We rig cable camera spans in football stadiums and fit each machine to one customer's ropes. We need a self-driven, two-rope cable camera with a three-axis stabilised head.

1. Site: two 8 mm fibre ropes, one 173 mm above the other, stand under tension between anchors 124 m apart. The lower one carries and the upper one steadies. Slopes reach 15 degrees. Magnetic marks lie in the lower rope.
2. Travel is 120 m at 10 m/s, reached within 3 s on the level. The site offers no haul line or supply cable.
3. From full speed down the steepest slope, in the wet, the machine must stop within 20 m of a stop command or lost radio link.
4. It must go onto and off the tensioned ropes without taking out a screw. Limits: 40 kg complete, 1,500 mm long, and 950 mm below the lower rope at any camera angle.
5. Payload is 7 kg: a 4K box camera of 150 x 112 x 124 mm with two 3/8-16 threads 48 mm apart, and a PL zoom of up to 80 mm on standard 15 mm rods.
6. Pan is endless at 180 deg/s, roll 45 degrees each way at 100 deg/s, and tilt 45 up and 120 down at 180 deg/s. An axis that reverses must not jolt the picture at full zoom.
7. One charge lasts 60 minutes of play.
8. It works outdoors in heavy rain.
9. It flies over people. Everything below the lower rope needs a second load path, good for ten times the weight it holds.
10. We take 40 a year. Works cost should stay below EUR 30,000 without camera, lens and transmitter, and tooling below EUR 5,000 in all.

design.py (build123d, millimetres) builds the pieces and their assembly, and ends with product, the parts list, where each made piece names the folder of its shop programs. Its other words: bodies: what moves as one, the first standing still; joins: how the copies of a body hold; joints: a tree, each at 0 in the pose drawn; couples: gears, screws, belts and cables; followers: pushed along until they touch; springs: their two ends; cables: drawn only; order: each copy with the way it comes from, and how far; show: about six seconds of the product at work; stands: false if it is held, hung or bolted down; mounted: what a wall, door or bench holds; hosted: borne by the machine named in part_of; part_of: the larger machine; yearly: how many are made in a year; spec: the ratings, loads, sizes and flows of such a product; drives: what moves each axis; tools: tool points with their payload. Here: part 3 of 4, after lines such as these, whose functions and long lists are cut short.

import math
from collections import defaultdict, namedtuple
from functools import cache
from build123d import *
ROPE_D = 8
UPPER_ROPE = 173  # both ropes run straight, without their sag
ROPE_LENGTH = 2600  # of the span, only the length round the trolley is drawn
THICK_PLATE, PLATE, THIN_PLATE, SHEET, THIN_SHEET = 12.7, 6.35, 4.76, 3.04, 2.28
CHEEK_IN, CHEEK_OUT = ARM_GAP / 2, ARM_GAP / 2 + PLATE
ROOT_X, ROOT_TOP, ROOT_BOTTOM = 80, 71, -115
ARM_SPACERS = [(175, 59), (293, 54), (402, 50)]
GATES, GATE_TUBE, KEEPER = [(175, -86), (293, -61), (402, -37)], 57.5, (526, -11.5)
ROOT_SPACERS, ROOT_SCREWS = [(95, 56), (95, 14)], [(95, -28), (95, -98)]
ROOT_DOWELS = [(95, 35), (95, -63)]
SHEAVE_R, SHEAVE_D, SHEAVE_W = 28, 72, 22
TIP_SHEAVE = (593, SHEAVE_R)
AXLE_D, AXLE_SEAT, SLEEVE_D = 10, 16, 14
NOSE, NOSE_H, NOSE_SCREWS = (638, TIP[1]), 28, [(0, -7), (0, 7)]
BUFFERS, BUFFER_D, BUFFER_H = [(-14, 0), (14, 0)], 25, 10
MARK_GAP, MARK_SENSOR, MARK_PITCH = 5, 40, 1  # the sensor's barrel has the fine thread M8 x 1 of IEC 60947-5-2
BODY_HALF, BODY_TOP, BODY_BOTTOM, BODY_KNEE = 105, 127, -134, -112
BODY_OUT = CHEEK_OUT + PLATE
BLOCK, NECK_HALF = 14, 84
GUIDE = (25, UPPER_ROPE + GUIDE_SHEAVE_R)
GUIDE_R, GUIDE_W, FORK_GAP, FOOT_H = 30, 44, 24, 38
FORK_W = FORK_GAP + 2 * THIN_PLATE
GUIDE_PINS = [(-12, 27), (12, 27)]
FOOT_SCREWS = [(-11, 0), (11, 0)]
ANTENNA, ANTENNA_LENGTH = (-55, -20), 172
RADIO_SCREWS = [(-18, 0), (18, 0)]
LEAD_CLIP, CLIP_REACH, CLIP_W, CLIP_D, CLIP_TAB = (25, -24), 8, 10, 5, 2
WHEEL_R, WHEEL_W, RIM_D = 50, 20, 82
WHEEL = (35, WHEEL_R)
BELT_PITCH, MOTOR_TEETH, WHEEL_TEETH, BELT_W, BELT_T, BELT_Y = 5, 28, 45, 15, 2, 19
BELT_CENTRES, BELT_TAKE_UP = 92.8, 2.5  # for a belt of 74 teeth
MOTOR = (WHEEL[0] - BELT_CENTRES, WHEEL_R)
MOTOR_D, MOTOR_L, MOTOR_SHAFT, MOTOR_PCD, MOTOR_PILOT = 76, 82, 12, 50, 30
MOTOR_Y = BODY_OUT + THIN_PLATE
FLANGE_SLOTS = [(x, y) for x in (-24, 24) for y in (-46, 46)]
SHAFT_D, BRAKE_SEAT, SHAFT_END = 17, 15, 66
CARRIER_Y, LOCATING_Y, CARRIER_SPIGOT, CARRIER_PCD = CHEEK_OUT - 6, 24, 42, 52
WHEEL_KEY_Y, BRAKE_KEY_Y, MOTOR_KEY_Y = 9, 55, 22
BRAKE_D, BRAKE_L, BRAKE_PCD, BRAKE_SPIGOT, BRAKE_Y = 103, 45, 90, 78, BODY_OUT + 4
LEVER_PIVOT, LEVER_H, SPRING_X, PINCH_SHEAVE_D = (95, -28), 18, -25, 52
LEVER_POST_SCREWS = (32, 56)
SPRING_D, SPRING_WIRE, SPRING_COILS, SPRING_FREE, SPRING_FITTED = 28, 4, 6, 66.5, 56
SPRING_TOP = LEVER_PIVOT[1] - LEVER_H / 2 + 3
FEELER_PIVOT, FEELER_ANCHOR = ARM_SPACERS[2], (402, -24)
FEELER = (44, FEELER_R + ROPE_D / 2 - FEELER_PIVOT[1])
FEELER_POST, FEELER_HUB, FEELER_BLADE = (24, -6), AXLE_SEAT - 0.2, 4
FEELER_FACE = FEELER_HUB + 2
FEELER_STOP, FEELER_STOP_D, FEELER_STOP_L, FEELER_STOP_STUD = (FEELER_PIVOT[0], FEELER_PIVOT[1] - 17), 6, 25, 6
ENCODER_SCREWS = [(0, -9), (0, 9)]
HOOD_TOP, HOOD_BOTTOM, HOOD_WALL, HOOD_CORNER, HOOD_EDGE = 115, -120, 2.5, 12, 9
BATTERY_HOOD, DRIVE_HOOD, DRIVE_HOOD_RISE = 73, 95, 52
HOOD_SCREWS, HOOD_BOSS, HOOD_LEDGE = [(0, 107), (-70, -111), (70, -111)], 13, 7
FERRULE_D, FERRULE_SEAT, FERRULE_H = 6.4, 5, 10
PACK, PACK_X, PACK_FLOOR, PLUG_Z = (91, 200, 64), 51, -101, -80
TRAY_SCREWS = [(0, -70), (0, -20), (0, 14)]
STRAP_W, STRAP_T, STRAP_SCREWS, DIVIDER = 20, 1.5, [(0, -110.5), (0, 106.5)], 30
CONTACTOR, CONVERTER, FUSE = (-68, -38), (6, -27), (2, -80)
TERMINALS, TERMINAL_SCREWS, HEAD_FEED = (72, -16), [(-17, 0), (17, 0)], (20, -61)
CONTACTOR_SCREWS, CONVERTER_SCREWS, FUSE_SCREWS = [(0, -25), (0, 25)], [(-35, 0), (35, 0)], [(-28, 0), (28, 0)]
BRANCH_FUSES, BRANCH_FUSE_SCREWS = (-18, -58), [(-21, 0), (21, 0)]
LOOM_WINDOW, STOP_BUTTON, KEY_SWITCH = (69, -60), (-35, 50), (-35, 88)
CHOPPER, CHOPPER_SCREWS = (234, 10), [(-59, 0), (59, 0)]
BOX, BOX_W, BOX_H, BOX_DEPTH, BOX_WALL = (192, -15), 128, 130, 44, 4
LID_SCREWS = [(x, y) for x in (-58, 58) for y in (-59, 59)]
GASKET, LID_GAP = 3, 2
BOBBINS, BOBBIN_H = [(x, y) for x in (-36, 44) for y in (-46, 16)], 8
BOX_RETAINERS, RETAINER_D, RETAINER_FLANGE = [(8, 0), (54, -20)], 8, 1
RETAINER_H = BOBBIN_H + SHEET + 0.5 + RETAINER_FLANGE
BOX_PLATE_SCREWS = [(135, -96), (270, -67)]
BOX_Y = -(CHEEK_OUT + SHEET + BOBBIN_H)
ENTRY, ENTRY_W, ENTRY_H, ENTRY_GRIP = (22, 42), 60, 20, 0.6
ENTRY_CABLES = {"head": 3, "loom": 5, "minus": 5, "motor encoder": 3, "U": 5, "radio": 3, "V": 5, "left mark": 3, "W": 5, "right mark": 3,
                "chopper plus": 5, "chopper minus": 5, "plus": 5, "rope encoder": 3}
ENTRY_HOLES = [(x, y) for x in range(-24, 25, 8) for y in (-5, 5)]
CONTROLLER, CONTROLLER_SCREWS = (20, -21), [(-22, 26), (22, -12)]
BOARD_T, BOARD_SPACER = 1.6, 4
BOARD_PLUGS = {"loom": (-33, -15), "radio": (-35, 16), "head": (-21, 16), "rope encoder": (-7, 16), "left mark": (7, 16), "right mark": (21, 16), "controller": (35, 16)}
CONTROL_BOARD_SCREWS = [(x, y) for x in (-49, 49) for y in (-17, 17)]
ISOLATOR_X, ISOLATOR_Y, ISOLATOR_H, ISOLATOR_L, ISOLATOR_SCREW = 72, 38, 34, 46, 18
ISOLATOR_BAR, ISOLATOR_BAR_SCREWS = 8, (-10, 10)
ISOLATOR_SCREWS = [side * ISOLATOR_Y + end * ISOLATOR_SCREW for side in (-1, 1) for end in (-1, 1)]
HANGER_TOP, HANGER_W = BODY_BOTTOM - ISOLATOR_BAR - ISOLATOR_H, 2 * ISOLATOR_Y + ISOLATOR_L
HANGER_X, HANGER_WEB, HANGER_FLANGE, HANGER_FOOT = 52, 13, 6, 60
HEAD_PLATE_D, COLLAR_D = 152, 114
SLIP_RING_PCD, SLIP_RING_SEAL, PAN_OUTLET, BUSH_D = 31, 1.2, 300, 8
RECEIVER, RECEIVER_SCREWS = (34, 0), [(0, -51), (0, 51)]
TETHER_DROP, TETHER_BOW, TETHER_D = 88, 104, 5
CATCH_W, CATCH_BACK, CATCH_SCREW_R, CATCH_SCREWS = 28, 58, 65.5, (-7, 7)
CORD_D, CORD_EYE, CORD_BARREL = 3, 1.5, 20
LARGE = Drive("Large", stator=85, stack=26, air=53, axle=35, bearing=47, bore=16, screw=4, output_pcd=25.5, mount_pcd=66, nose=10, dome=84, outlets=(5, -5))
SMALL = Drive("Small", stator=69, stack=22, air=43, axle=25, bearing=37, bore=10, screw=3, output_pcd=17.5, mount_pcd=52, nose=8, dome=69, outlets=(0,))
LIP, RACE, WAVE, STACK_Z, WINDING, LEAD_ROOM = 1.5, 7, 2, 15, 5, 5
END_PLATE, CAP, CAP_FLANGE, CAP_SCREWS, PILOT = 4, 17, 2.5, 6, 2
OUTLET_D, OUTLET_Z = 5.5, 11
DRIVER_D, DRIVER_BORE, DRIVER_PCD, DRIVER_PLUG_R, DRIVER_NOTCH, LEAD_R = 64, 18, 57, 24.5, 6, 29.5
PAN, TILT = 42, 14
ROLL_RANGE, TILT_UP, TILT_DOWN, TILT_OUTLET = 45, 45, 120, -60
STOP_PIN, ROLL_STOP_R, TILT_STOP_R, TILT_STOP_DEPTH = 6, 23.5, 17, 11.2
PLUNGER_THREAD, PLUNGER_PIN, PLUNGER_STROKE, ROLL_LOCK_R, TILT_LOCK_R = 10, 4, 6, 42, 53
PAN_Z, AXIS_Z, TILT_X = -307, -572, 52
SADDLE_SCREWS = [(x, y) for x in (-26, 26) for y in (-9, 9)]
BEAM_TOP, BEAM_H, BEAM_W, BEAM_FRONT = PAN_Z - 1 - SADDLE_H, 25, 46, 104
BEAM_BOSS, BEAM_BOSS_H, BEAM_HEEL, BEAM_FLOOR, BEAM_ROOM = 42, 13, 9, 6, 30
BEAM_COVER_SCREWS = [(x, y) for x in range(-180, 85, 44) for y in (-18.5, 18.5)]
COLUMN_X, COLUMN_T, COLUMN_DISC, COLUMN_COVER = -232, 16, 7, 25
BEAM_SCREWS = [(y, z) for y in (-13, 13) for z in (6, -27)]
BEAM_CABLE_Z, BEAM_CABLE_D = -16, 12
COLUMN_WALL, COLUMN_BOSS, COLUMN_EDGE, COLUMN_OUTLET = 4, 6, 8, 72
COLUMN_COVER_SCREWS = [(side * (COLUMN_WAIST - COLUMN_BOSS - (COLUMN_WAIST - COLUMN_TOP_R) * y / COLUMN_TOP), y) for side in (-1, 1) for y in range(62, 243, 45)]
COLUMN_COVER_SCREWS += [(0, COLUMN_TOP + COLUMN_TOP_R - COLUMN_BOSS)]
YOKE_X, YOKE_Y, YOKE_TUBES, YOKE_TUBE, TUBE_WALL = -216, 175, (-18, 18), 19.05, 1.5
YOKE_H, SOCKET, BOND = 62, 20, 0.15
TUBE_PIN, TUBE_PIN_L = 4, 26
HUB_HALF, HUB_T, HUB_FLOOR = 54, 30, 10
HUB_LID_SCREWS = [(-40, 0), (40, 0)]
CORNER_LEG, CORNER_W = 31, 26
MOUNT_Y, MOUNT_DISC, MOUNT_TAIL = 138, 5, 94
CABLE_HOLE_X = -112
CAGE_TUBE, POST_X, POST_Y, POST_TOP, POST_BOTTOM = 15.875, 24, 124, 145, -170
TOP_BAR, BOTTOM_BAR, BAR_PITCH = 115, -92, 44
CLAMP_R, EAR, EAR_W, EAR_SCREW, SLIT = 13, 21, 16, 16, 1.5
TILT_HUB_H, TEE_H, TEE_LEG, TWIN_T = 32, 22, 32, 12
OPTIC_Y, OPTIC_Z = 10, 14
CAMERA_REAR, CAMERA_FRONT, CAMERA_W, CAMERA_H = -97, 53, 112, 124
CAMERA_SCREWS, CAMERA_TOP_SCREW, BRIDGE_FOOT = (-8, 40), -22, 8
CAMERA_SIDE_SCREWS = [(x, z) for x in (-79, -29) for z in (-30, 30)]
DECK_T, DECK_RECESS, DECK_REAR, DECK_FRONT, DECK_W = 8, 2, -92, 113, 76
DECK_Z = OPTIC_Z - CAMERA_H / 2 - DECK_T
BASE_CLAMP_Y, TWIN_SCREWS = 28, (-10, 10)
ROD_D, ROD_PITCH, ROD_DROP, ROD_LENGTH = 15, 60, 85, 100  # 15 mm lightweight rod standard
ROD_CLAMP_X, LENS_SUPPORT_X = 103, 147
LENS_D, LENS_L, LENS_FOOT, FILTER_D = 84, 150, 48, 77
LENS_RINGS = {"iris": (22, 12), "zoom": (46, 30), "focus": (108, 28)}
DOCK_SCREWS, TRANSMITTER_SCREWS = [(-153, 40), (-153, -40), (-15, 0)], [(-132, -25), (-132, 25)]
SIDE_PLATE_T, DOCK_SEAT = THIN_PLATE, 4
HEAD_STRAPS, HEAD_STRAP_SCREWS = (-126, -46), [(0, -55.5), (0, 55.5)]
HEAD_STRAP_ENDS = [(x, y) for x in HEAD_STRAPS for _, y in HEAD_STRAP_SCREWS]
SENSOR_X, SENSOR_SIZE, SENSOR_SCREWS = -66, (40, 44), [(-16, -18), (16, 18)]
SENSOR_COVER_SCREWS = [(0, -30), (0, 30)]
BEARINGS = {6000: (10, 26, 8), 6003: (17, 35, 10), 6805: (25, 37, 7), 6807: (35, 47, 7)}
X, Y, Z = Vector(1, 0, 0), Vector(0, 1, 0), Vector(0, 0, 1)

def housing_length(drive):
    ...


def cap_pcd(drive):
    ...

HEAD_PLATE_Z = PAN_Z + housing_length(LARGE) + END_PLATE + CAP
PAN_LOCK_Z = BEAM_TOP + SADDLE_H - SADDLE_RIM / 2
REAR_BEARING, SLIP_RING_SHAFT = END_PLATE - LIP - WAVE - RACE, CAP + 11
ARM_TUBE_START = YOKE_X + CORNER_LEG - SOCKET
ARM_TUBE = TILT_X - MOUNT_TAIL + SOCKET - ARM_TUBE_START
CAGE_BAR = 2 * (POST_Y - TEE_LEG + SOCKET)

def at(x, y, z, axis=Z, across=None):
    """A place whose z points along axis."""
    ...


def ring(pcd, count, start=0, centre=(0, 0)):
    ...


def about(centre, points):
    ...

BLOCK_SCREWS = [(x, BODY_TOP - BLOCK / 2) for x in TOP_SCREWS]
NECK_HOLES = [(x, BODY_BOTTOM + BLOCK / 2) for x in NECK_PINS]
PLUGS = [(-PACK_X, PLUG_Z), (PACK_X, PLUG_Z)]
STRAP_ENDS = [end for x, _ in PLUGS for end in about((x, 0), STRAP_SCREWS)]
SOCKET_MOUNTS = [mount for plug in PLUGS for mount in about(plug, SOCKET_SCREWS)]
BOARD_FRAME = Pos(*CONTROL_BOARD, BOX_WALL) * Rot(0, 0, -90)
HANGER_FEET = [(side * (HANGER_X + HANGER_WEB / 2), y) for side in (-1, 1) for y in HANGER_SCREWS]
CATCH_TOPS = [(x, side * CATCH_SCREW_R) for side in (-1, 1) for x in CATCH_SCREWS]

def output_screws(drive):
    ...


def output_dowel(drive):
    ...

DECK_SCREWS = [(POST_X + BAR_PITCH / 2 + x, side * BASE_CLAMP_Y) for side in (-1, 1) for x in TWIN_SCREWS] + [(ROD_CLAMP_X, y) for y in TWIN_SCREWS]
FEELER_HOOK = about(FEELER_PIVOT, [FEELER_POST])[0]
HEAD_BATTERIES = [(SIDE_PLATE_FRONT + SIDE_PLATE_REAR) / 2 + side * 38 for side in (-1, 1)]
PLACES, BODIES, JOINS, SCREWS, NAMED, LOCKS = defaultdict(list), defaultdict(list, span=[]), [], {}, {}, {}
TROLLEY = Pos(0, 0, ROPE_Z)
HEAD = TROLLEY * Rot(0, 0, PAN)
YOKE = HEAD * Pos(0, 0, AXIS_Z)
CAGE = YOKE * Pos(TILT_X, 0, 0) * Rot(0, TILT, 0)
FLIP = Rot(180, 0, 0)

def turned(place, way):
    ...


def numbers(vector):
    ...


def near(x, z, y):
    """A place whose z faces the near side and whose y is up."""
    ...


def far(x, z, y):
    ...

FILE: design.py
class Group:
    """Copies that are put together aside. Each comes from its own +z, or from way in its own coordinates."""

    def __init__(self, name, frame, body):
        self.name, self.frame, self.body, self.steps = name, frame, body, []

    def copy(self, piece, place, body=None):
        PLACES[piece].append(self.frame * place)
        name = f"{piece}-{len(PLACES[piece])}"
        BODIES[body or self.body].append(name)
        return name

    def step(self, names, way, travel):
        self.steps.append({"put": names, "from": numbers(way), "travel": travel} if self.steps else {"put": names})

    def put(self, piece, *places, way=Z, body=None, join=None, travel=150):
        names = [self.copy(piece, place, body) for place in places]
        self.step(names, turned(self.frame * places[0], way), travel)
        JOINS.extend([name, *join] for name in names if join)
        return names[0] if len(names) == 1 else names

    def unit(self, *parts, way=Z, travel=150):
        """The parts (piece, place, body) of a bought unit, which go in together."""
        names = [self.copy(*part) for part in parts]
        self.step(names, turned(self.frame * parts[0][1], way), travel)
        return names

    def screws(self, kind, d, length, places, body=None):
        piece = f"{kind} screw M{d}x{length}"
        SCREWS[piece] = kind, d, length
        return self.put(piece, *places, body=body, travel=length + 60)

    def bearing(self, number, place, inner, outer, way=Z):
        return self.unit((f"Bearing {number} inner", place, inner), (f"Bearing {number} outer", place, outer), way=way)

    def take(self, other, way, travel=250):
        self.steps.append({"group": other.name, "steps": other.steps})
        self.step(["@" + other.name], turned(self.frame, way), travel)

    def take_along(self, other, *moves):
        self.steps += [{"group": other.name, "steps": other.steps}, {"put": ["@" + other.name], "path": [numbers(turned(self.frame, move)) for move in moves]}]

    def plunger(self, axis, place, body):
        name = axis + " lock"
        LOCKS[axis] = body, self.frame * place, self.unit(("Index plunger", place, body), ("Index plunger pin", place, name), travel=50)


def pattern(place, points, z=0):
    return [place * Pos(x, y, z) for x, y in points]


def sheave_group(name, piece, centre, carrier):
    group = Group(name, TROLLEY * near(*centre, 0), name)
    NAMED[name] = group.put(piece, Pos())
    for z in -AXLE_SEAT / 2, 0:
        _, outer = group.bearing(6000, Pos(0, 0, z), carrier, name)
        JOINS.append([outer, NAMED[name], "press"])
    group.put("Circlip", Pos(0, 0, AXLE_SEAT / 2))
    return group


def roller_pin(group, head):
    """A pin through a fork, with its washer and screw on the other side."""
    group.put("Roller pin", head)
    group.put("End washer", head * FLIP * Pos(0, 0, FORK_W))
    group.screws("Button", 5, 12, [head * FLIP * Pos(0, 0, FORK_W + 1.2)])


def fork_roller(name, centre, body):
    """A sheave between two collars."""
    roller = sheave_group(name, name.capitalize(), centre, body)
    for side in Pos(), FLIP:
        roller.put("Roller collar", side * Pos(0, 0, AXLE_SEAT / 2), body=body)
    return roller


def guide_group():
    group = Group("rope guide", TROLLEY, "trolley")
    NAMED["guide cheek"] = group.put("Guide cheek", far(GUIDE[0], BODY_TOP, FORK_GAP / 2))
    group.take(fork_roller("guide sheave", GUIDE, "trolley"), -Y)
    group.put("Guide cheek", near(GUIDE[0], BODY_TOP, -FORK_GAP / 2))
    roller_pin(group, near(*GUIDE, -FORK_W / 2))
    return group


def top_group():
    group = Group("top block", TROLLEY, "trolley")
    under = at(0, 0, BODY_TOP - BLOCK, -Z)
    group.put("Top block", Pos(0, 0, BODY_TOP - BLOCK))
    group.put("Guide foot", near(GUIDE[0], BODY_TOP, 0), way=Y)
    group.screws("Cap", 6, 20, pattern(under * Pos(GUIDE[0], 0), FOOT_SCREWS, -6))
    group.put("Radio", Pos(*ANTENNA, BODY_TOP - BLOCK), way=-Z)
    group.screws("Cap", 3, 20, pattern(Pos(*ANTENNA, BODY_TOP), RADIO_SCREWS))
    clip = at(*LEAD_CLIP, BODY_TOP - BLOCK, -Z, -X)
    group.put("Lead clip", clip)
    group.screws("Button", 4, 8, [clip * Pos(0, 0, CLIP_TAB)])
    return group


def nose_group(name, side):
    group = Group(name, TROLLEY * at(side * NOSE[0], 0, NOSE[1], side * X, side * Y), "trolley")
    group.put("Nose block", Pos())
    group.put("Mark sensor", at(0, ROPE_D / 2 + MARK_GAP - NOSE[1], 0, Y))
    group.put("Sensor nut", at(0, NOSE_H / 2, 0, Y))
    group.put("Buffer", *pattern(Pos(), BUFFERS, BLOCK / 2))
    return group


def lever_group():
    group, centre = Group("pinch lever", TROLLEY, "pinch lever"), (WHEEL[0], -SHEAVE_R)
    group.put("Pinch lever", Pos(LEVER_PIVOT[0], 0, LEVER_PIVOT[1]))
    group.take(fork_roller("pinch sheave", centre, "pinch lever"), Z)
    roller_pin(group, near(*centre, -FORK_W / 2))
    group.put("Lever post", near(0, 0, THICK_PLATE / 2), way=-Y, body="trolley")
    roller_pin(group, far(*LEVER_PIVOT, FORK_W / 2))
    return group


def neck_group():
    group = Group("neck", TROLLEY, "trolley")
    group.put("Neck block", Pos(0, 0, BODY_BOTTOM))
    group.screws("Set", 8, 50, [at(SPRING_X, 0, SPRING_TOP - SPRING_FITTED - 4 - 50, -Z)])
    group.put("Lock nut", at(SPRING_X, 0, BODY_BOTTOM, -Z))
    group.put("Spring seat", Pos(SPRING_X, 0, SPRING_TOP - SPRING_FITTED))
    group.put("Pinch spring", Pos(SPRING_X, 0, SPRING_TOP - SPRING_FITTED))
    group.take(lever_group(), Z)
    group.screws("Cap", 6, 25, [at(x, 0, BODY_BOTTOM, -Z) for x in LEVER_POST_SCREWS])
    for name, side in ("right isolators", Rot(0, 0, 0)), ("left isolators", Rot(0, 0, 180)):
        pair = Group(name, TROLLEY * side * Pos(ISOLATOR_X, 0, 0), "trolley")
        pair.put("Isolator bar", at(0, 0, BODY_BOTTOM - ISOLATOR_BAR, Z, Y))
        pair.put("Isolator", *[Pos(0, y, HANGER_TOP) for y in (-ISOLATOR_Y, ISOLATOR_Y)], way=-Z)
        pair.screws("Countersunk", 4, 16, [Pos(0, y, BODY_BOTTOM) for y in ISOLATOR_SCREWS])
        group.take(pair, -Z)
        group.screws("Cap", 5, 20, [side * at(ISOLATOR_X, y, BODY_BOTTOM - ISOLATOR_BAR, -Z) for y in ISOLATOR_BAR_SCREWS])
        group.put("Hanger", side * at(HANGER_X, 0, HANGER_TOP, X), way=-Y)
        group.screws("Cap", 4, 14, [side * at(ISOLATOR_X, y, HANGER_TOP - HANGER_FLANGE, -Z) for y in ISOLATOR_SCREWS])
        eye = side * Pos(0, 0, BODY_BOTTOM + BLOCK / 2)
        group.put("Tether", eye, way=X)
        group.screws("Cap", 8, 16, [eye * at(NECK_HALF + TETHER_D, 0, 0, X), eye * at(HANGER_X + HANGER_WEB + TETHER_D, 0, -TETHER_DROP, X)])
    return group


def shaft_group():
    group = Group("drive shaft", TROLLEY * far(*WHEEL, 0), "drive wheel")
    shaft = group.put("Drive shaft", Pos())
    inner, _ = group.bearing(6003, Pos(0, 0, CARRIER_Y), "drive wheel", "trolley")
    JOINS.append([inner, shaft, "press"])
    group.put("Key 5x32", Pos(0, 0, WHEEL_KEY_Y), way=X)
    group.put("Wheel pulley", Pos(), way=-Z)
    wheel = Group("wheel", group.frame, "drive wheel")
    hub = wheel.put("Drive wheel", Pos())
    wheel.put("Tyre", Pos(), join=(hub, "glue"))
    group.take(wheel, -Z)
    group.put("Shaft sleeve", FLIP * Pos(0, 0, WHEEL_W / 2))
    return group


def motor_group():
    group = Group("travel motor", TROLLEY * far(*MOTOR, MOTOR_Y), "trolley")
    group.unit(("Travel motor", Pos(), "trolley"), ("Travel motor shaft", Pos(), "motor rotor"))
    group.put("Motor flange", FLIP)
    group.screws("Cap", 5, 12, pattern(FLIP, ring(MOTOR_PCD, 4, 45), THIN_PLATE))
    group.put("Key 4x14", Pos(0, 0, MOTOR_KEY_Y - MOTOR_Y), way=X, body="motor rotor")
    group.put("Motor pulley", Pos(0, 0, BELT_Y - MOTOR_Y), way=-Z, body="motor rotor")
    group.screws("Set", 4, 6, [at(0, MOTOR_SHAFT / 2 + 6, BELT_Y - MOTOR_Y + BELT_W / 2 + 5.5, Y)], "motor rotor")
    return group


def feeler_group():
    group = Group("measuring unit", TROLLEY * near(*FEELER_PIVOT, FEELER_HUB / 2), "feeler arm")
    face, wheel = Pos(*FEELER, FEELER_FACE), Pos(*FEELER, FEELER_HUB / 2) * FLIP
    group.put("Feeler arm", Pos())
    group.put("Spring post", Pos(*FEELER_POST, FEELER_FACE))
    group.unit(("Rope encoder", face, "feeler arm"), ("Rope encoder shaft", face * Pos(0, 0, -22), "measuring wheel"))
    group.screws("Countersunk", 3, 8, pattern(face * FLIP, ENCODER_SCREWS, FEELER_BLADE))
    group.put("Measuring wheel", wheel, body="measuring wheel")
    group.screws("Set", 3, 5, [wheel * at(8, 0, 8.5, X)], "measuring wheel")
    group.put("Measuring tyre", wheel, body="measuring wheel")
    return group


def board_on_spacers(group, piece, place, holes):
    group.put("Board spacer", *pattern(place, holes))
    group.put(piece, place * Pos(0, 0, BOARD_SPACER))
    group.screws("Cap", 2.5, 10, pattern(place, holes, BOARD_SPACER + BOARD_T))


BOX_FRAME = TROLLEY * near(*BOX, BOX_Y)


def box_group():
    group = Group("electronics", BOX_FRAME, "trolley")
    under = lambda points, z: [at(x, y, z, -Z) for x, y in points]
    box = group.put("Electronics box", Pos())
    group.put("Entry seal", Pos(*ENTRY, -2), way=-Z, join=(box, "glue"))
    group.put("Speed controller", Pos(*CONTROLLER, BOX_WALL))
    group.put("Sealing washer", *under(about(CONTROLLER, CONTROLLER_SCREWS), 0))
    group.screws("Cap", 3, 10, under(about(CONTROLLER, CONTROLLER_SCREWS), -1))
    board_on_spacers(group, "Control board", BOARD_FRAME, CONTROL_BOARD_SCREWS)
    group.put("Box gasket", Pos(0, 0, BOX_DEPTH))
    group.put("Lid spacer", *pattern(Pos(), LID_SCREWS, BOX_DEPTH))
    group.put("Box lid", Pos(0, 0, BOX_DEPTH + LID_GAP))
    group.screws("Button", 3, 10, pattern(Pos(), LID_SCREWS, BOX_DEPTH + LID_GAP + THIN_SHEET))
    group.put("Rubber mount", *pattern(Pos(), BOBBINS, -BOBBIN_H), way=-Z)
    group.put("Box plate", Pos(-BOX[0], -BOX[1], -BOBBIN_H - SHEET), way=-Z)
    group.screws("Countersunk", 3, 8, under(BOBBINS, -BOBBIN_H - SHEET))
    group.put("Box retainer", *under(BOX_RETAINERS, 0))
    group.screws("Cap", 3, 16, under(BOX_RETAINERS, -RETAINER_H))
    return group


def both_arms(points):
    return [(side * x, z) for side in (1, -1) for x, z in points]


def root_dowels(group, plate, side, y):
    """side faces outward, y is its sign."""
    group.put("Root dowel", *[side(x, z, y * (BODY_OUT - 12.3)) for x, z in both_arms(ROOT_DOWELS)], way=-Z, join=(plate, "press"))


def shaft_end(group, place):
    group.put("Shaft washer", place, body="drive wheel")
    group.screws("Button", 5, 12, [place * Pos(0, 0, 1.5)], "drive wheel")


def battery_side_group():
    group = Group("battery side", TROLLEY, "trolley")
    root_dowels(group, group.put("Battery side plate", near(0, 0, -CHEEK_OUT)), near, -1)
    carrier = group.put("Bearing carrier", near(*WHEEL, -LOCATING_Y), way=-Z)
    group.screws("Countersunk", 4, 12, pattern(near(*WHEEL, -BODY_OUT), ring(CARRIER_PCD, 3, 90)))
    _, outer = group.bearing(6003, near(*WHEEL, -LOCATING_Y), "drive wheel", "trolley", -Z)
    JOINS.append([outer, carrier, "press"])
    group.put("Rubber mount", *[near(*p, BOBBIN_H - CHEEK_OUT) for p in SOCKET_MOUNTS], way=-Z)
    group.put("Battery socket", *[far(*p, BOBBIN_H - CHEEK_OUT) for p in PLUGS])
    group.screws("Cap", 3, 8, [far(*p, BOBBIN_H + 3 - CHEEK_OUT) for p in SOCKET_MOUNTS])
    return group


def build_frame(main):
    """The frame is stacked up on the drive side plate, and closed with the battery side plate."""
    roots, tips = both_arms(ROOT_SPACERS), both_arms([TIP_SHEAVE])
    outboard, axles = both_arms(ARM_SPACERS + about(NOSE, NOSE_SCREWS)) + tips, tips + [FEELER_PIVOT]
    root_dowels(main, main.put("Drive side plate", near(0, 0, BODY_OUT)), far, 1)
    NAMED["far cheeks"] = main.put("Arm cheek", near(0, 0, CHEEK_OUT), far(0, 0, CHEEK_IN))
    main.screws("Countersunk", 5, 14, [far(*p, BODY_OUT) for p in both_arms(ROOT_SCREWS)])
    main.put("Spacer", *[near(*p, CHEEK_IN) for p in roots + both_arms(ARM_SPACERS) if p not in axles])
    main.put("Sheave axle", *[near(*p, CHEEK_IN) for p in axles])
    for name, side in ("right nose", 1), ("left nose", -1):
        main.take(nose_group(name, side), -Y)
    main.screws("Countersunk", 5, 25, [far(*p, BODY_OUT) for p in roots])
    main.screws("Button", 5, 16, [far(*p, CHEEK_OUT) for p in outboard])
    for name, centre in zip(("right sheave", "left sheave"), tips):
        main.take(sheave_group(name, "Sheave", centre, "trolley"), -Y)
    main.take(feeler_group(), -Y)
    main.put("Axle sleeve", *[near(*p, -AXLE_SEAT / 2) for p in axles])
    pull = Vector(FEELER_HOOK[0] - FEELER_ANCHOR[0], 0, FEELER_HOOK[1] - FEELER_ANCHOR[1]).normalized()
    main.put("Feeler spring", at(FEELER_ANCHOR[0], FEELER_SPRING_Y, FEELER_ANCHOR[1], pull, Y.cross(pull)), way=-Y)
    main.take(top_group(), Z)
    main.screws("Countersunk", 5, 16, [far(*p, BODY_OUT) for p in BLOCK_SCREWS])
    main.take_along(motor_group(), BELT_TAKE_UP * X, 250 * Y)
    main.steps.append({"put": [main.copy("Belt", near(*WHEEL, BELT_Y))], "in_place": "threaded"})
    main.put("Brake carrier", far(*WHEEL, CARRIER_Y))
    main.screws("Countersunk", 4, 10, pattern(far(*WHEEL, BRAKE_Y), ring(BRAKE_PCD, 3, 90)))
    main.take(shaft_group(), -Y)
    main.put("Arm cheek", far(0, 0, -CHEEK_OUT), way=-Z)
    cheek = Group("near right cheek", TROLLEY, "trolley")
    NAMED["box cheek"] = cheek.put("Arm cheek", near(0, 0, -CHEEK_IN))
    cheek.put("Spring post", far(*FEELER_ANCHOR, -CHEEK_IN))
    cheek.put("Feeler stop", far(*FEELER_STOP, -CHEEK_IN))
    main.take(cheek, -Y)
    main.take(battery_side_group(), -Y)
    main.screws("Countersunk", 5, 25, [near(*p, -BODY_OUT) for p in roots])
    main.screws("Countersunk", 5, 14, [near(*p, -BODY_OUT) for p in both_arms(ROOT_SCREWS)])
    main.screws("Countersunk", 5, 16, [near(*p, -BODY_OUT) for p in BLOCK_SCREWS])
    main.screws("Button", 5, 16, [near(*p, -CHEEK_OUT) for p in outboard if p not in ARM_SPACERS[:2]])
    shaft_end(main, near(*WHEEL, -LOCATING_Y - BEARINGS[6003][2]))
    main.screws("Cap", 5, 10, pattern(far(*MOTOR, MOTOR_Y), FLANGE_SLOTS))
    main.take(box_group(), -Y)
    main.screws("Button", 5, 20, [near(*p, -CHEEK_OUT - SHEET) for p in ARM_SPACERS[:2]])
    main.screws("Button", 5, 10, [near(*p, -CHEEK_OUT - SHEET) for p in BOX_PLATE_SCREWS])
    main.put("Brake chopper", far(*CHOPPER, CHEEK_OUT))
    main.screws("Button", 5, 10, pattern(far(*CHOPPER, CHEEK_OUT), CHOPPER_SCREWS, 4))


FEELER_SPRING_Y = (FEELER_HUB / 2 - FEELER_FACE - CHEEK_IN) / 2


def hood_group(piece, wall):
    group = Group(piece.lower(), TROLLEY * wall, "trolley")
    shell = group.put(piece, Pos())
    group.put("Hood ferrule", *pattern(Pos(), HOOD_SCREWS), join=(shell, "glue"))
    return group


def fit_out(main):
    """Brake, power parts, batteries and hoods."""
    main.put("Cable bush", far(*HEAD_FEED, BODY_OUT), join=("Drive side plate-1", "glue"))
    main.put("Key 5x16", far(*WHEEL, BRAKE_KEY_Y), way=X, body="drive wheel", travel=20)
    main.unit(("Brake", far(*WHEEL, BRAKE_Y), "trolley"), ("Brake disc", far(*WHEEL, BRAKE_Y), "drive wheel"))
    main.screws("Cap", 5, 55, pattern(far(*WHEEL, BRAKE_Y + BRAKE_L), ring(BRAKE_PCD, 3, 30)))
    shaft_end(main, far(*WHEEL, SHAFT_END + 0.5))
    for piece, centre, holes in (("Contactor", CONTACTOR, CONTACTOR_SCREWS), ("Converter", CONVERTER, CONVERTER_SCREWS), ("Fuse holder", FUSE, FUSE_SCREWS),
                                 ("Branch fuses", BRANCH_FUSES, BRANCH_FUSE_SCREWS), ("Terminal block", TERMINALS, TERMINAL_SCREWS)):
        main.put(piece, far(*centre, BODY_OUT))
        main.screws("Cap", 4, 10, pattern(far(*centre, BODY_OUT), holes, 4))
    cover = hood_group("Drive hood", far(0, 0, BODY_OUT))
    cover.put("Hood gasket", Pos(), way=-Z, join=("Drive hood-1", "glue"))
    for piece, centre in ("Stop button", STOP_BUTTON), ("Key switch", KEY_SWITCH):
        cover.put(piece, Pos(*centre, DRIVE_HOOD))
        cover.put("Panel nut", at(*centre, DRIVE_HOOD - HOOD_WALL, -Z))
    main.take(cover, Y)
    main.put("Hood screw", *pattern(far(0, 0, BODY_OUT), HOOD_SCREWS, FERRULE_H))
    wall = near(0, 0, -BODY_OUT)
    main.put("Battery tray", wall)
    main.put("Divider", *pattern(wall, TRAY_SCREWS, THIN_SHEET))
    main.screws("Cap", 5, 40, pattern(wall, TRAY_SCREWS, THIN_SHEET + DIVIDER))
    main.put("Battery", *[wall * Pos(x, PACK_FLOOR, THIN_SHEET) for x, _ in PLUGS])
    main.put("Battery strap", *[wall * Pos(x, 0) for x, _ in PLUGS])
    main.put("Strap washer", *pattern(wall, STRAP_ENDS, STRAP_T))
    main.screws("Button", 4, 8, pattern(wall, STRAP_ENDS, STRAP_T + 0.8))
    main.take(hood_group("Battery hood", wall), -Y)
    main.put("Hood screw", *pattern(wall, HOOD_SCREWS, FERRULE_H))
    main.put("Antenna", Pos(*ANTENNA, BODY_TOP))


def hang_on_ropes(main):
    ropes = [main.put("Rope", at(-ROPE_LENGTH / 2, 0, z, X), way=way, body="span", travel=200) for z, way in ((0, -Y), (UPPER_ROPE, X))]
    main.take(guide_group(), Z)
    main.put("Guide pin", *pattern(near(GUIDE[0], BODY_TOP, -FORK_W / 2), GUIDE_PINS), join=(NAMED["guide cheek"], "snap"))
    main.put("Gate tube", *[near(*p, GATE_TUBE / 2) for p in both_arms(GATES)], way=-Y)
    main.put("Gate pin", *[far(*p, CHEEK_OUT) for p in GATES[:2]], join=(NAMED["box cheek"], "snap"))
    for side, cheek in zip((1, -1), NAMED["far cheeks"]):
        main.put("Gate pin", *[near(side * x, z, -CHEEK_OUT) for x, z in GATES + [KEEPER] if (side * x, z) not in GATES[:2]], join=(cheek, "snap"))
    main.take(neck_group(), -Z)
    main.put("Neck pin", *[near(*p, -BODY_OUT) for p in NECK_HOLES], join=("Drive side plate-1", "snap"))
    return ropes


def joint_group(name, drive, frame, fixed, moving, angle=0, powered=True, capped=True, outlet=0):
    """A direct-drive joint; without power it is the idler on the other side of the tilt axis, and its outlet lets the safety cord in and water out."""
    group, size, length = Group(name + " joint", frame, fixed), drive.name, housing_length(drive)
    number = next(n for n, sizes in BEARINGS.items() if sizes[0] == drive.axle)
    case = group.put(size + " housing", Pos())
    rotor = Group(name + " rotor", frame * Rot(0, 0, angle), moving)
    axle = NAMED[name + " axle"] = rotor.put(size + " axle", Pos())
    if powered:
        NAMED[name] = [group.put(size + " stator", Pos(0, 0, STACK_Z), join=(case, "glue")), rotor.put(size + " magnet ring", Pos(0, 0, STACK_Z), join=(axle, "glue"))]
    front = rotor.bearing(number, Pos(0, 0, LIP), moving, fixed, -Z)
    rear = rotor.bearing(number, Pos(0, 0, length + REAR_BEARING), moving, fixed)
    JOINS.extend([[front[0], axle, "press"], [rear[0], axle, "press"]])
    group.take(rotor, Z)
    group.put(size + " wave spring", Pos(0, 0, length + REAR_BEARING + RACE))
    plate = group.put(size + " end plate", Pos(0, 0, length) * Rot(0, 0, outlet))
    back = Pos(0, 0, length + END_PLATE) * Rot(0, 0, outlet)
    if powered:
        group.put("Cord sleeve", back * Pos(0, -LEAD_R, -END_PLATE - 3.5), join=(plate, "glue"))
        group.put("Encoder ring", back * Pos(0, 0, -LIP), body=moving, join=(axle, "glue"))
        board_on_spacers(group, "Driver board", back, ring(DRIVER_PCD, 4, 45))
    if capped:
        lid = group.put(size + " cap", back)
        group.put("Cable sleeve", back * at(DRIVER_D / 2 + 0.5, drive.outlets[0], OUTLET_Z, X), join=(lid, "glue"))
        for y in drive.outlets[1:]:
            group.put("Cord sleeve", back * at(DRIVER_D / 2 + 0.5, y, OUTLET_Z, X), join=(lid, "glue"))
        group.screws("Cap", 3, 12, pattern(back, ring(cap_pcd(drive), CAP_SCREWS, 30), CAP_FLANGE))
    group.put("Output dowel", Rot(0, 0, angle) * at(*output_dowel(drive), 5 - drive.nose, -Z), body=moving, join=(axle, "press"))
    return group


PAN_JOINT = TROLLEY * Pos(0, 0, PAN_Z)

ROLL_JOINT = YOKE * at(COLUMN_X - COLUMN_DISC, 0, 0, -X, Z)
TILT_JOINT = YOKE * at(TILT_X, MOUNT_Y + MOUNT_DISC, 0, Y, -X)
IDLER_JOINT = YOKE * at(TILT_X, -MOUNT_Y - MOUNT_DISC, 0, -Y, -X)


def pan_group():
    group = joint_group("pan", LARGE, PAN_JOINT, "trolley", "pan arm", PAN, capped=False, outlet=PAN_OUTLET)
    plate = Pos(0, 0, HEAD_PLATE_Z - PAN_Z)
    back = plate * Pos(0, 0, -CAP) * Rot(0, 0, PAN_OUTLET)
    coupling = group.put("Slip ring coupling", plate * Pos(0, 0, PLATE - SLIP_RING_SHAFT), body="pan arm", join=(NAMED["pan axle"], "press"))
    collar = group.put("Pan collar", back)
    group.put("Cable sleeve", back * at(COLLAR_D / 2 - 9, 0, OUTLET_Z, X), join=(collar, "glue"))
    group.put("Head plate", plate)
    group.screws("Countersunk", 3, 35, pattern(plate, ring(cap_pcd(LARGE), CAP_SCREWS, 30), PLATE))
    group.put("Slip ring seal", plate * Pos(0, 0, PLATE - SLIP_RING_SEAL / 2))
    _, rotor = group.unit(("Slip ring", plate * Pos(0, 0, PLATE), "trolley"), ("Slip ring rotor", plate * Pos(0, 0, PLATE), "pan arm"))
    JOINS.append([rotor, coupling, "press"])
    group.screws("Cap", 3, 8, pattern(plate, ring(SLIP_RING_PCD, 3, 60), PLATE + 2.5))
    group.put("Head receiver", plate * Pos(*RECEIVER, PLATE))
    group.screws("Cap", 3, 8, pattern(plate * Pos(*RECEIVER), RECEIVER_SCREWS, PLATE + 2.5))
    saddle = Rot(0, 0, PAN) * Pos(0, 0, BEAM_TOP - PAN_Z)
    group.put("Pan saddle", saddle, way=-Z, body="pan arm")
    group.screws("Countersunk", 4, 16, pattern(saddle * FLIP, output_screws(LARGE)), "pan arm")
    for side in -1, 1:
        group.put("Pan catch", plate * at(0, 0, 0, side * X, side * Y), way=X)
    group.screws("Cap", 5, 16, pattern(plate, CATCH_TOPS, PLATE))
    group.plunger("pan", near(0, PAN_LOCK_Z - PAN_Z, -CATCH_BACK), "trolley")
    return group


def pinch_screw(group, clamp, x=0, way=1, head=-Y):
    group.screws("Cap", 4, 14, [clamp * at(x + way * EAR_SCREW, head.Y * (EAR_W / 2 - 1), 0, head)])


def cage_group():
    """Two posts and three bars; every clamp slides to balance the camera."""
    group = Group("cage", CAGE, "cage")
    across = lambda x, z: at(x, -CAGE_BAR / 2, z, Y)
    bars = group.put("Cage bar", across(POST_X, BOTTOM_BAR), across(POST_X + BAR_PITCH, BOTTOM_BAR))
    for side in 1, -1:
        place = near(POST_X + BAR_PITCH / 2, BOTTOM_BAR, OPTIC_Y + side * BASE_CLAMP_Y)
        clamp = group.put("Base clamp", place, travel=250)
        for way, bar in zip((-1, 1), bars):
            pinch_screw(group, place, way * BAR_PITCH / 2, way)
            JOINS.append([clamp, bar, "clamp"])
    upper = Group("upper bar", CAGE, "cage")
    bar = upper.put("Cage bar", across(POST_X, TOP_BAR))
    upper.put("Top bridge", near(POST_X, TOP_BAR, OPTIC_Y), join=(bar, "clamp"))
    pinch_screw(upper, near(POST_X, TOP_BAR, OPTIC_Y), head=Y)
    for side in 1, -1:
        low, hub, high = (at(POST_X, side * POST_Y, z, side * turn * Z, turn * X) for z, turn in ((BOTTOM_BAR, -1), (0, 1), (TOP_BAR, 1)))
        foot = group.put("Bottom tee", low, way=Y)
        JOINS.extend([foot, b, "glue"] for b in bars)
        post = group.put("Cage post", Pos(POST_X, side * POST_Y, POST_BOTTOM), join=(foot, "clamp"))
        pinch_screw(group, low, head=Y)
        pivot = group.put("Tilt hub", hub, way=side * Z, join=(post, "clamp"), travel=200)
        group.put("Hub liner", hub * at(-POST_X, -CLAMP_R, 0, -Y), join=(pivot, "glue"), travel=40)
        if side > 0:
            group.put("Stop pin", hub * at(-POST_X - TILT_STOP_R, CLAMP_R - TILT_STOP_DEPTH, 0, Y), join=(pivot, "press"))
        pinch_screw(group, hub)
        JOINS.append([upper.put("Top tee", high, way=Y, join=(bar, "glue")), post, "clamp"])
        pinch_screw(upper, high, head=Y)
    group.take(upper, Z)
    for k, side in enumerate((1, -1), 1):
        for z, way in (POST_TOP, Z), (POST_BOTTOM, -Z):
            group.put("Tube plug", at(POST_X, side * POST_Y, z, way), join=(f"Cage post-{k}", "glue"))
    for name, frame, side in ("tilt", TILT_JOINT, 1), ("idler", IDLER_JOINT, -1):
        joint = joint_group(name, SMALL, frame, "yoke", "cage", side * TILT, powered=side > 0, outlet=TILT_OUTLET * side)
        NAMED[name + " mount"] = joint.put("Tilt mount", Rot(0, 0, 180) * Pos(0, 0, -MOUNT_DISC), way=-Z)
        joint.screws("Countersunk", 4, 12, pattern(FLIP, ring(SMALL.mount_pcd, 4, 45), MOUNT_DISC))
        if side > 0:
            joint.plunger("tilt", Pos(TILT_LOCK_R, 0, PLUNGER_THREAD - MOUNT_DISC), "yoke")
        group.take(joint, side * Y)
        group.screws("Cap", 3, 14, pattern(at(0, side * (POST_Y - CLAMP_R + 18), 0, -side * Y), output_screws(SMALL)))
    return group


def arm_group():
    """Column, roll joint and yoke, with the cage between its arms."""
    group = Group("head", YOKE, "pan arm")
    column = at(COLUMN_X, 0, 0, -X, -Y)
    post = group.put("Column", column)
    group.put("Column bush", column * Pos(0, BEAM_TOP - AXIS_Z + BEAM_CABLE_Z), join=(post, "glue"))
    group.take(joint_group("roll", LARGE, ROLL_JOINT, "pan arm", "yoke"), -X)
    group.screws("Countersunk", 4, 14, pattern(column * FLIP, ring(LARGE.mount_pcd, 4, 45)))
    rear = at(YOKE_X - HUB_T / 2, 0, 0, X)
    centre = Group("yoke hub", YOKE * rear, "yoke")
    hub = centre.put("Yoke hub", Pos())
    centre.put("Stop pin", at(0, -ROLL_STOP_R, HUB_FLOOR, -Z), join=(hub, "press"))
    centre.plunger("roll", Pos(0, ROLL_LOCK_R, PLUNGER_THREAD), "yoke")
    group.take(centre, X)
    group.screws("Cap", 4, 16, pattern(rear, output_screws(LARGE), HUB_FLOOR), "yoke")
    group.put("Hub lid", rear * Pos(0, 0, HUB_T), body="yoke")
    group.screws("Button", 3, 8, pattern(rear, HUB_LID_SCREWS, HUB_T + THIN_SHEET), "yoke")
    cage, sockets = cage_group(), []
    for side, mount in (1, NAMED["tilt mount"]), (-1, NAMED["idler mount"]):
        cross = group.put("Cross tube", *[at(YOKE_X, side * (HUB_HALF - SOCKET), z, side * Y, Z) for z in YOKE_TUBES], body="yoke", join=(hub, "glue"))
        corner = group.put("Yoke corner", at(YOKE_X, side * YOKE_Y, 0, -side * Z), way=-Y, body="yoke")
        arms = group.put("Arm tube", *[at(ARM_TUBE_START, side * YOKE_Y, z, X, -Z) for z in YOKE_TUBES], body="yoke", join=(corner, "glue"))
        JOINS.extend([[t, corner, "glue"] for t in cross] + [[t, mount, "glue"] for t in arms])
        sockets += [(hub, YOKE_X, side * (HUB_HALF - SOCKET / 2)), (corner, YOKE_X, side * (YOKE_Y - CORNER_LEG + SOCKET / 2)),
                    (corner, ARM_TUBE_START + SOCKET / 2, side * YOKE_Y), (mount, ARM_TUBE_START + ARM_TUBE - SOCKET / 2, side * YOKE_Y)]
    group.take(cage, X)
    for way in -1, 1:
        pins = group.put("Tube pin", *[at(x, y, way * (YOKE_H / 2 - TUBE_PIN_L), way * Z) for _, x, y in sockets], body="yoke", travel=40)
        JOINS.extend([pin, socket[0], "press"] for pin, socket in zip(pins, sockets))
    group.put("Pan beam", Pos(0, 0, BEAM_TOP - AXIS_Z))
    group.screws("Cap", 5, 20, pattern(column * Pos(0, BEAM_TOP - AXIS_Z), BEAM_SCREWS, COLUMN_T - 6))
    cover = group.put("Column cover", column * Pos(0, 0, COLUMN_T))
    for piece, y in zip(("Cable sleeve", "Cord sleeve"), LARGE.outlets):
        group.put(piece, column * Pos(-y, COLUMN_OUTLET, COLUMN_T + COLUMN_COVER - 5), join=(cover, "glue"))
    group.screws("Cap", 4, 16, pattern(column, COLUMN_COVER_SCREWS, COLUMN_T + 8))
    return group


def hang_head(main):
    main.take(pan_group(), -Z)
    main.screws("Cap", 5, 16, [at(x, y, HEAD_PLATE_Z, -Z) for x, y in HANGER_FEET])
    main.take(arm_group(), -Z)
    beam = Rot(0, 0, PAN) * at(0, 0, BEAM_TOP, -Z)
    clamp = main.put("Beam clamp", beam * Pos(0, 0, BEAM_FLOOR), body="pan arm", travel=40)
    main.put("Beam bush", beam * Pos(0, 0, BEAM_FLOOR + SHEET), body="pan arm", join=(clamp, "glue"), travel=40)
    seats = pattern(beam, SADDLE_SCREWS, BEAM_FLOOR + SHEET)
    main.put("Cord eye", seats[1] * Rot(0, 0, 180), body="pan arm", travel=40)
    seats[1] *= Pos(0, 0, CORD_EYE)
    main.screws("Cap", 5, 25, seats, "pan arm")
    main.put("Beam cover", beam * Pos(0, 0, BEAM_H), body="pan arm", travel=30)
    main.screws("Button", 4, 10, pattern(beam, BEAM_COVER_SCREWS, BEAM_H + SHEET), "pan arm")


OPTIC = CAGE * Pos(0, OPTIC_Y, 0)
LENS = at(CAMERA_FRONT, 0, OPTIC_Z, X)


def fit_camera(main):
    deck = Group("camera plate", OPTIC, "cage")
    deck.put("Camera plate", Pos(0, 0, DECK_Z))
    sensor = at(SENSOR_X, 0, DECK_Z, -Z)
    board_on_spacers(deck, "Sensor board", sensor, SENSOR_SCREWS)
    deck.put("Sensor cover", sensor)
    deck.screws("Cap", 3, 8, pattern(sensor, SENSOR_COVER_SCREWS, 2))
    camera = Group("camera", OPTIC, "cage")
    camera.put("Camera", Pos(0, 0, OPTIC_Z))
    side = near(0, 0, -CAMERA_W / 2)
    camera.put("Accessory plate", side)
    camera.put("Video transmitter", side * Pos(TRANSMITTER_SCREWS[0][0], 0) * Rot(0, 180, 0), way=X)
    camera.screws("Countersunk", 3, 10, pattern(side, CAMERA_SIDE_SCREWS + TRANSMITTER_SCREWS, SIDE_PLATE_T))
    dock = camera.put("Battery dock", side * Pos(0, 0, SIDE_PLATE_T))
    camera.screws("Cap", 3, 8, pattern(side, DOCK_SCREWS, SIDE_PLATE_T + DOCK_SEAT))
    camera.put("Head battery", *[side * Pos(x, 0, SIDE_PLATE_T) for x in HEAD_BATTERIES], way=Y, join=(dock, "snap"))
    camera.put("Head strap", *[side * Pos(x, 0, SIDE_PLATE_T) for x in HEAD_STRAPS])
    camera.screws("Button", 3, 6, pattern(side, HEAD_STRAP_ENDS, SIDE_PLATE_T + STRAP_T))
    rig = Group("rig", OPTIC, "cage")
    rig.steps = main.steps
    rig.take_along(deck, 20 * Z, 300 * X)
    on_rods = lambda x: at(x, 0, OPTIC_Z - ROD_DROP, X)
    clamps = [rig.put("Rod clamp", on_rods(ROD_CLAMP_X))]
    rig.screws("Countersunk", 4, 16, pattern(Pos(), DECK_SCREWS, DECK_Z + DECK_T))
    rig.take(camera, X, 350)
    rig.put("Camera screw", *[at(x, 0, DECK_Z + DECK_RECESS, -Z) for x in CAMERA_SCREWS])
    top = Pos(CAMERA_TOP_SCREW, 0, OPTIC_Z + CAMERA_H / 2 + BRIDGE_FOOT)
    rig.put("Cord eye", top * Rot(0, 0, -90), travel=40)
    rig.put("Top camera screw", top * Pos(0, 0, CORD_EYE), travel=40)
    barrel, *_ = rig.unit(("Lens", LENS, "cage"), *[(name.capitalize() + " ring", LENS * Pos(0, 0, start), name + " ring") for name, (start, _) in LENS_RINGS.items()])
    rig.put("Lens glass", LENS * Pos(0, 0, LENS_L - 5))
    rods = rig.put("Lens rod", *[on_rods(ROD_CLAMP_X - TWIN_T / 2) * Pos(way * ROD_PITCH / 2, 0) for way in (-1, 1)])
    clamps.append(rig.put("Lens support", on_rods(LENS_SUPPORT_X)))
    rig.screws("Cap", 4, 25, [at(LENS_SUPPORT_X, 0, OPTIC_Z - LENS_FOOT - 20, -Z)])
    for clamp, x in zip(clamps, (ROD_CLAMP_X, LENS_SUPPORT_X)):
        for way, held in zip((-1, 1), rods):
            pinch_screw(rig, on_rods(x), way * ROD_PITCH / 2, way)
            JOINS.append([clamp, held, "clamp"])
    rig.put("Lens shade", LENS * Pos(0, 0, LENS_L), join=(barrel, "clamp"))


MAIN = Group("cable camera", TROLLEY, "trolley")
build_frame(MAIN)
fit_out(MAIN)
ROPES = hang_on_ropes(MAIN)
hang_head(MAIN)
fit_camera(MAIN)


# ---------------------------------------------------------------- Cables

def run(body, frame, *points):
    return [(body, (frame * Pos(*point)).position) for point in points]


def cable(d, corners, radius=0, finish="black rubber"):
    """A cable along straight runs, with a bend of three diameters' radius or more at each corner."""
    radius = radius or 3.3 * d
    ways = [(b[1] - a[1]).normalized() for a, b in zip(corners, corners[1:])]
    through = [(*corners[0], ways[0])]
    for (body, corner), before, after in zip(corners[1:], ways, ways[1:]):
        half = math.radians(before.get_angle(after)) / 2
        crown = corner + (after - before).normalized() * radius * (1 / math.cos(half) - 1)
        through += [(body, corner - before * radius * math.tan(half), before), (body, crown, (before + after).normalized()), (body, corner + after * radius * math.tan(half), after)]
    through.append((*corners[-1], ways[-1]))
    return {"d": d, "finish": finish, "through": [[body, numbers(point), numbers(way)] for body, point, way in through]}


def loom(d, *points, finish="black rubber"):
    return cable(d, run("trolley", TROLLEY, *points), finish=finish)


ENTRIES = dict(zip(ENTRY_CABLES, about(BOX, about(ENTRY, ENTRY_HOLES))))
CONTROLLER_X, CONTROLLER_Z = about(BOX, [CONTROLLER])[0]
CONTROL_FUSE, HEAD_FUSE, FUSE_TOP = BRANCH_FUSES[0] + 8, BRANCH_FUSES[0] - 8, BODY_OUT + 24
NEAR_LANE, FAR_LANE, MARK_LANE, OVER_ROPE = -25, 24, -16, 16
SOCKET_TOP, SOCKET_BOTTOM, TERMINAL_TOP = PLUG_Z + 7.5, PLUG_Z - 7.5, BODY_OUT + 18
SLIP_RING_TOP = HEAD_PLATE_Z + PLATE + 74


def in_lane(entry, y):
    x, z = ENTRIES[entry]
    return x, y, z


def through_window(entry, row, y):
    """From under the drive hood through the loom window and along the far cheek, to cross above the rope."""
    x, z = LOOM_WINDOW[0], LOOM_WINDOW[1] + 15 - 6 * row
    return [(x, y, z), (x, FAR_LANE, z), (ENTRIES[entry][0], FAR_LANE, z + 26), in_lane(entry, FAR_LANE)]


def to_controller(entry):
    x, y, z = in_lane(entry, BOX_Y - (29 if ENTRIES[entry][1] > BOX[1] + ENTRY[1] else 22))
    return [(x, y, z), (x, y, CONTROLLER_Z + 35)]


def down_to_plug(plug, height):
    x, y, z = (near(*BOX, BOX_Y) * BOARD_FRAME * Pos(*BOARD_PLUGS[plug], BOARD_SPACER + BOARD_T)).position
    return [(x, BOX_Y - height, z), (x, y, z)]


def to_board(entry, height=38):
    return [in_lane(entry, BOX_Y - height), *down_to_plug(entry, height)]


def from_nose(side):
    top = ROPE_D / 2 + MARK_GAP + MARK_SENSOR
    return [(side * NOSE[0], 0, top), (side * NOSE[0], 0, top + 12), (side * (NOSE[0] - 16), MARK_LANE, top + 8), (side * TIP_SHEAVE[0], MARK_LANE, top + 3)]


def over_wheel():
    """Across the body, where a clip under the top block holds the lead off the drive wheel and its shaft."""
    in_clip = [(LEAD_CLIP[0] + side * 2 * CLIP_W, LEAD_CLIP[1] + CLIP_REACH, BODY_TOP - BLOCK - CLIP_D / 2) for side in (-1, 1)]
    return [(-ROOT_X, MARK_LANE, ROOT_TOP + 1), *in_clip, (BODY_HALF, MARK_LANE, ROOT_TOP - 2)]


def from_outlet(drive, d=4):
    """Under a cap, from its outlet over the board and past the axle into the supply plug."""
    return [(24, drive.outlets[0], OUTLET_Z), (0, 12, OUTLET_Z), (-12, 0, BOARD_TOP + d / 2), (-PLUG_MOUTH, 0, BOARD_TOP + d / 2)]


def into_axle(d, y):
    return [(0, PLUG_MOUTH, BOARD_TOP + d / 2), (0, y, BOARD_TOP + d / 2)]


def motor_leads(body, back):
    return cable(3, run(body, back, (0, -LEAD_R, -END_PLATE - LEAD_ROOM), (0, -LEAD_R, 12.5), (9, 0, BOARD_TOP + 1.5), (PLUG_MOUTH, 0, BOARD_TOP + 1.5)))


def from_eye(body, eye):
    return run(body, eye, (CORD_BARREL, 0, CORD_D), (CORD_BARREL + 12, 0, CORD_D))


RED = "red plastic"
BOARD_TOP, PLUG_MOUTH = BOARD_SPACER + BOARD_T, DRIVER_PLUG_R - 4
PAN_CAP, ROLL_CAP, TILT_CAP, IDLER_CAP = (joint * Pos(0, 0, housing_length(drive) + END_PLATE) * Rot(0, 0, outlet) for joint, drive, outlet in (
    (PAN_JOINT, LARGE, PAN_OUTLET), (ROLL_JOINT, LARGE, 0), (TILT_JOINT, SMALL, TILT_OUTLET), (IDLER_JOINT, SMALL, -TILT_OUTLET)))
BEAM_LANE, COLUMN_LANE = BEAM_TOP + BEAM_CABLE_Z, COLUMN_X - COLUMN_T - 8
LOWER_TUBE, PAST_PIN, SENSOR_LANE, DOCK_OUTLET = YOKE_TUBES[0], 4.5, DECK_Z - 8, CAMERA_REAR - 12


def down_column(side):
    y = side * LARGE.outlets[0]
    return run("pan arm", HEAD, (COLUMN_X / 2, y / 2, BEAM_LANE), (COLUMN_LANE, y / 2, BEAM_LANE), (COLUMN_LANE, y, AXIS_Z + COLUMN_OUTLET)) + run("pan arm", ROLL_CAP, (COLUMN_OUTLET, y, OUTLET_Z))


def through_yoke(side):
    """From the roll axle through the lower tubes, beside their pins, to the hole under an arm."""
    x, y = YOKE_X - PAST_PIN, side * (YOKE_Y + PAST_PIN)
    return run("yoke", YOKE, (YOKE_X + 11, side * 2.5, 0), (YOKE_X + 3, side * 18, LOWER_TUBE), (x, side * 36, LOWER_TUBE), (x, y, LOWER_TUBE),
               (CABLE_HOLE_X - 40, y, LOWER_TUBE), (CABLE_HOLE_X - 7, side * YOKE_Y, LOWER_TUBE + 3))


# No cable crosses under the track rope, so the trolley lifts off it; the two that go down to the head have plugs there.
CABLES = [
    # Traction: pack, fuse, contactor, controller, motor, brake chopper
    loom(5, (-PACK_X - 6, NEAR_LANE, SOCKET_TOP), (-PACK_X - 6, NEAR_LANE, OVER_ROPE), (-PACK_X - 6, FAR_LANE, OVER_ROPE), (-PACK_X - 6, FAR_LANE, PLUG_Z),
         (-PACK_X - 6, 60, PLUG_Z), (FUSE[0] - 23, 60, FUSE[1]), finish=RED),
    loom(5, (6 - PACK_X, NEAR_LANE, SOCKET_BOTTOM), (6 - PACK_X, NEAR_LANE, PLUG_Z - 26), (PACK_X - 6, NEAR_LANE, PLUG_Z - 26), (PACK_X - 6, NEAR_LANE, SOCKET_BOTTOM)),
    loom(5, (PACK_X + 6, NEAR_LANE, SOCKET_TOP), (PACK_X + 6, NEAR_LANE, -54), (ENTRIES["minus"][0], NEAR_LANE, -45), in_lane("minus", NEAR_LANE), *to_controller("minus")),
    loom(5, (FUSE[0] + 23, 56, FUSE[1]), (48, 56, FUSE[1]), (48, 96, -72), (CONTACTOR[0] + 17, 90, CONTACTOR[1]), finish=RED),
    loom(5, (CONTACTOR[0] - 10, 90, CONTACTOR[1] - 7), (CONTACTOR[0] - 10, 90, -68), *through_window("plus", 5, 74), *to_controller("plus"), finish=RED),
    *[loom(5, (MOTOR[0] + 27, y, MOTOR[1] - 27), *through_window(phase, row, y), *to_controller(phase)) for phase, row, y in (("U", 2, 110), ("V", 3, 104), ("W", 4, 98))],
    *[loom(5, in_lane(lead, CHEEK_OUT), *to_controller(lead)) for lead in ("chopper plus", "chopper minus")],
    # Signals: motor encoder, radio, mark sensors, control loom and its branches to brake, stop button, key switch, contactor coil and fuse
    loom(3, (MOTOR[0] + 16, 121, MOTOR[1] - 16.5), *through_window("motor encoder", 1, 121), *to_controller("motor encoder")),
    loom(3, (ANTENNA[0] + 24, NEAR_LANE, 106), (78, NEAR_LANE, 106), (78, NEAR_LANE, ROOT_TOP), (ENTRIES["radio"][0], NEAR_LANE, 67), in_lane("radio", NEAR_LANE), *to_board("radio", 34)),
    loom(3, *from_nose(1), (ENTRIES["right mark"][0], MARK_LANE, 67), in_lane("right mark", MARK_LANE), *to_board("right mark")),
    loom(3, *from_nose(-1), *over_wheel(), (ENTRIES["left mark"][0], MARK_LANE, 67), in_lane("left mark", MARK_LANE), *to_board("left mark")),
    loom(5, (LOOM_WINDOW[0], 57, TERMINALS[1] - 8), *through_window("loom", 0, 57), *to_board("loom", 30)),
    loom(3, (82, TERMINAL_TOP, TERMINALS[1]), (82, 72, TERMINALS[1]), (WHEEL[0] + 36.5, 72, WHEEL[1] - 36.5)),
    loom(3, (78, TERMINAL_TOP, TERMINALS[1]), (78, 114, TERMINALS[1]), (4.5 - KEY_SWITCH[0], 114, KEY_SWITCH[1] - 10)),
    loom(3, (74, TERMINAL_TOP, TERMINALS[1]), (74, 114, TERMINALS[1]), (6 - STOP_BUTTON[0], 114, STOP_BUTTON[1] - 9.5)),
    loom(3, (70, TERMINAL_TOP, TERMINALS[1] + 4), (70, 78, TERMINALS[1] + 4), (CONTACTOR[0] + 20, 78, CONTACTOR[1] + 3)),
    loom(2, (66, TERMINAL_TOP, TERMINALS[1] - 4), (66, 72, TERMINALS[1] - 4), (CONTROL_FUSE, 73, BRANCH_FUSES[1]), (CONTROL_FUSE, FUSE_TOP, BRANCH_FUSES[1]), finish=RED),
    loom(3, (FUSE[0] + 12, 62, FUSE[1] + 10), (FUSE[0] + 12, 62, BRANCH_FUSES[1]), (BRANCH_FUSES[0] + 16, 62, BRANCH_FUSES[1]), finish=RED),
    # Precharge and sense lead to the switched side, behind the 15 A fuse
    loom(2, (62, TERMINAL_TOP, TERMINALS[1] + 4), (62, 75, TERMINALS[1] + 4), (HEAD_FUSE + 4, 75, BRANCH_FUSES[1] + 4), (HEAD_FUSE + 4, FUSE_TOP, BRANCH_FUSES[1] + 4), finish=RED),
    # Return of the control board and the converter to the packs' minus; the converter's feed through its 15 A fuse
    loom(3, (PACK_X + 1, NEAR_LANE, SOCKET_TOP), (PACK_X + 1, NEAR_LANE, -58), (7 - PACK_X, NEAR_LANE, -58), (7 - PACK_X, NEAR_LANE, OVER_ROPE), (7 - PACK_X, FAR_LANE, OVER_ROPE),
         (7 - PACK_X, FAR_LANE, PLUG_Z + 5), (7 - PACK_X, 53, PLUG_Z + 5), (7 - PACK_X, 53, CONVERTER[1]), (CONVERTER[0] - 30, 53, CONVERTER[1])),
    loom(3, (TERMINALS[0] - 12.5, 55, TERMINALS[1]), (CONVERTER[0] + 30, 55, TERMINALS[1])),
    loom(3, (CONTACTOR[0] - 10, 90, CONTACTOR[1] + 7), (CONTACTOR[0] - 10, 90, -14), (HEAD_FUSE, 82, -14), (HEAD_FUSE, 79, BRANCH_FUSES[1]), (HEAD_FUSE, FUSE_TOP, BRANCH_FUSES[1]), finish=RED),
    loom(3, (HEAD_FUSE + 5, 52, BRANCH_FUSES[1] + 8), (HEAD_FUSE + 5, 52, CONVERTER[1] - 20), finish=RED),
    loom(2, (CONTROLLER_X, BOX_Y - BOX_WALL - 28, CONTROLLER_Z), (CONTROLLER_X, BOX_Y - 40, CONTROLLER_Z), *down_to_plug("controller", 40)),
    # The rope encoder's loop on the right arm, and the link that hangs from the box to the head's receiver
    cable(3, run("feeler arm", TROLLEY, (FEELER_PIVOT[0] + FEELER[0], -20, 40)) + run(
        "trolley", TROLLEY, (468, -20, 74), (444, -20, 88), (350, -20, 52), (340, -20, -30), (275, -20, ENTRIES["rope encoder"][1]), in_lane("rope encoder", -20), *to_board("rope encoder", 42))),
    loom(3, (RECEIVER[0] + 15, -12, -200), (100, -12, -200), (132, -12, -178), (146, -12, -140), (150, MARK_LANE, -70), (ENTRIES["head"][0], MARK_LANE, -30), in_lane("head", MARK_LANE), *to_board("head", 24)),
    # The receiver's wire aerial; it ends above the sweep of the pan beam
    cable(1.5, run("trolley", TROLLEY, (RECEIVER[0] + 15, 14, -203), (90, 14, -205), (119, 28, -262), (116, 28, -315)), 40),
    # Head supply and CAN, down to the slip ring, and with a drip loop into the side of the pan collar
    loom(4, (HEAD_FEED[0], 56, CONVERTER[1] - 20), (HEAD_FEED[0], 56, HEAD_FEED[1]), (HEAD_FEED[0], 10, HEAD_FEED[1] - 2), (0, 0, -100), (0, 0, SLIP_RING_TOP)),
    loom(3, (RECEIVER[0] - 15, 0, SLIP_RING_TOP - 22), (9, 0, SLIP_RING_TOP - 22)),
    cable(4, run("trolley", TROLLEY, (0, -9, SLIP_RING_TOP - 20), (0, -44, SLIP_RING_TOP - 20)) + run(
        "trolley", PAN_CAP, (96, 0, CAP + 22), (96, 0, -14), (66, 0, OUTLET_Z), (36, 0, OUTLET_Z), *from_outlet(LARGE))),
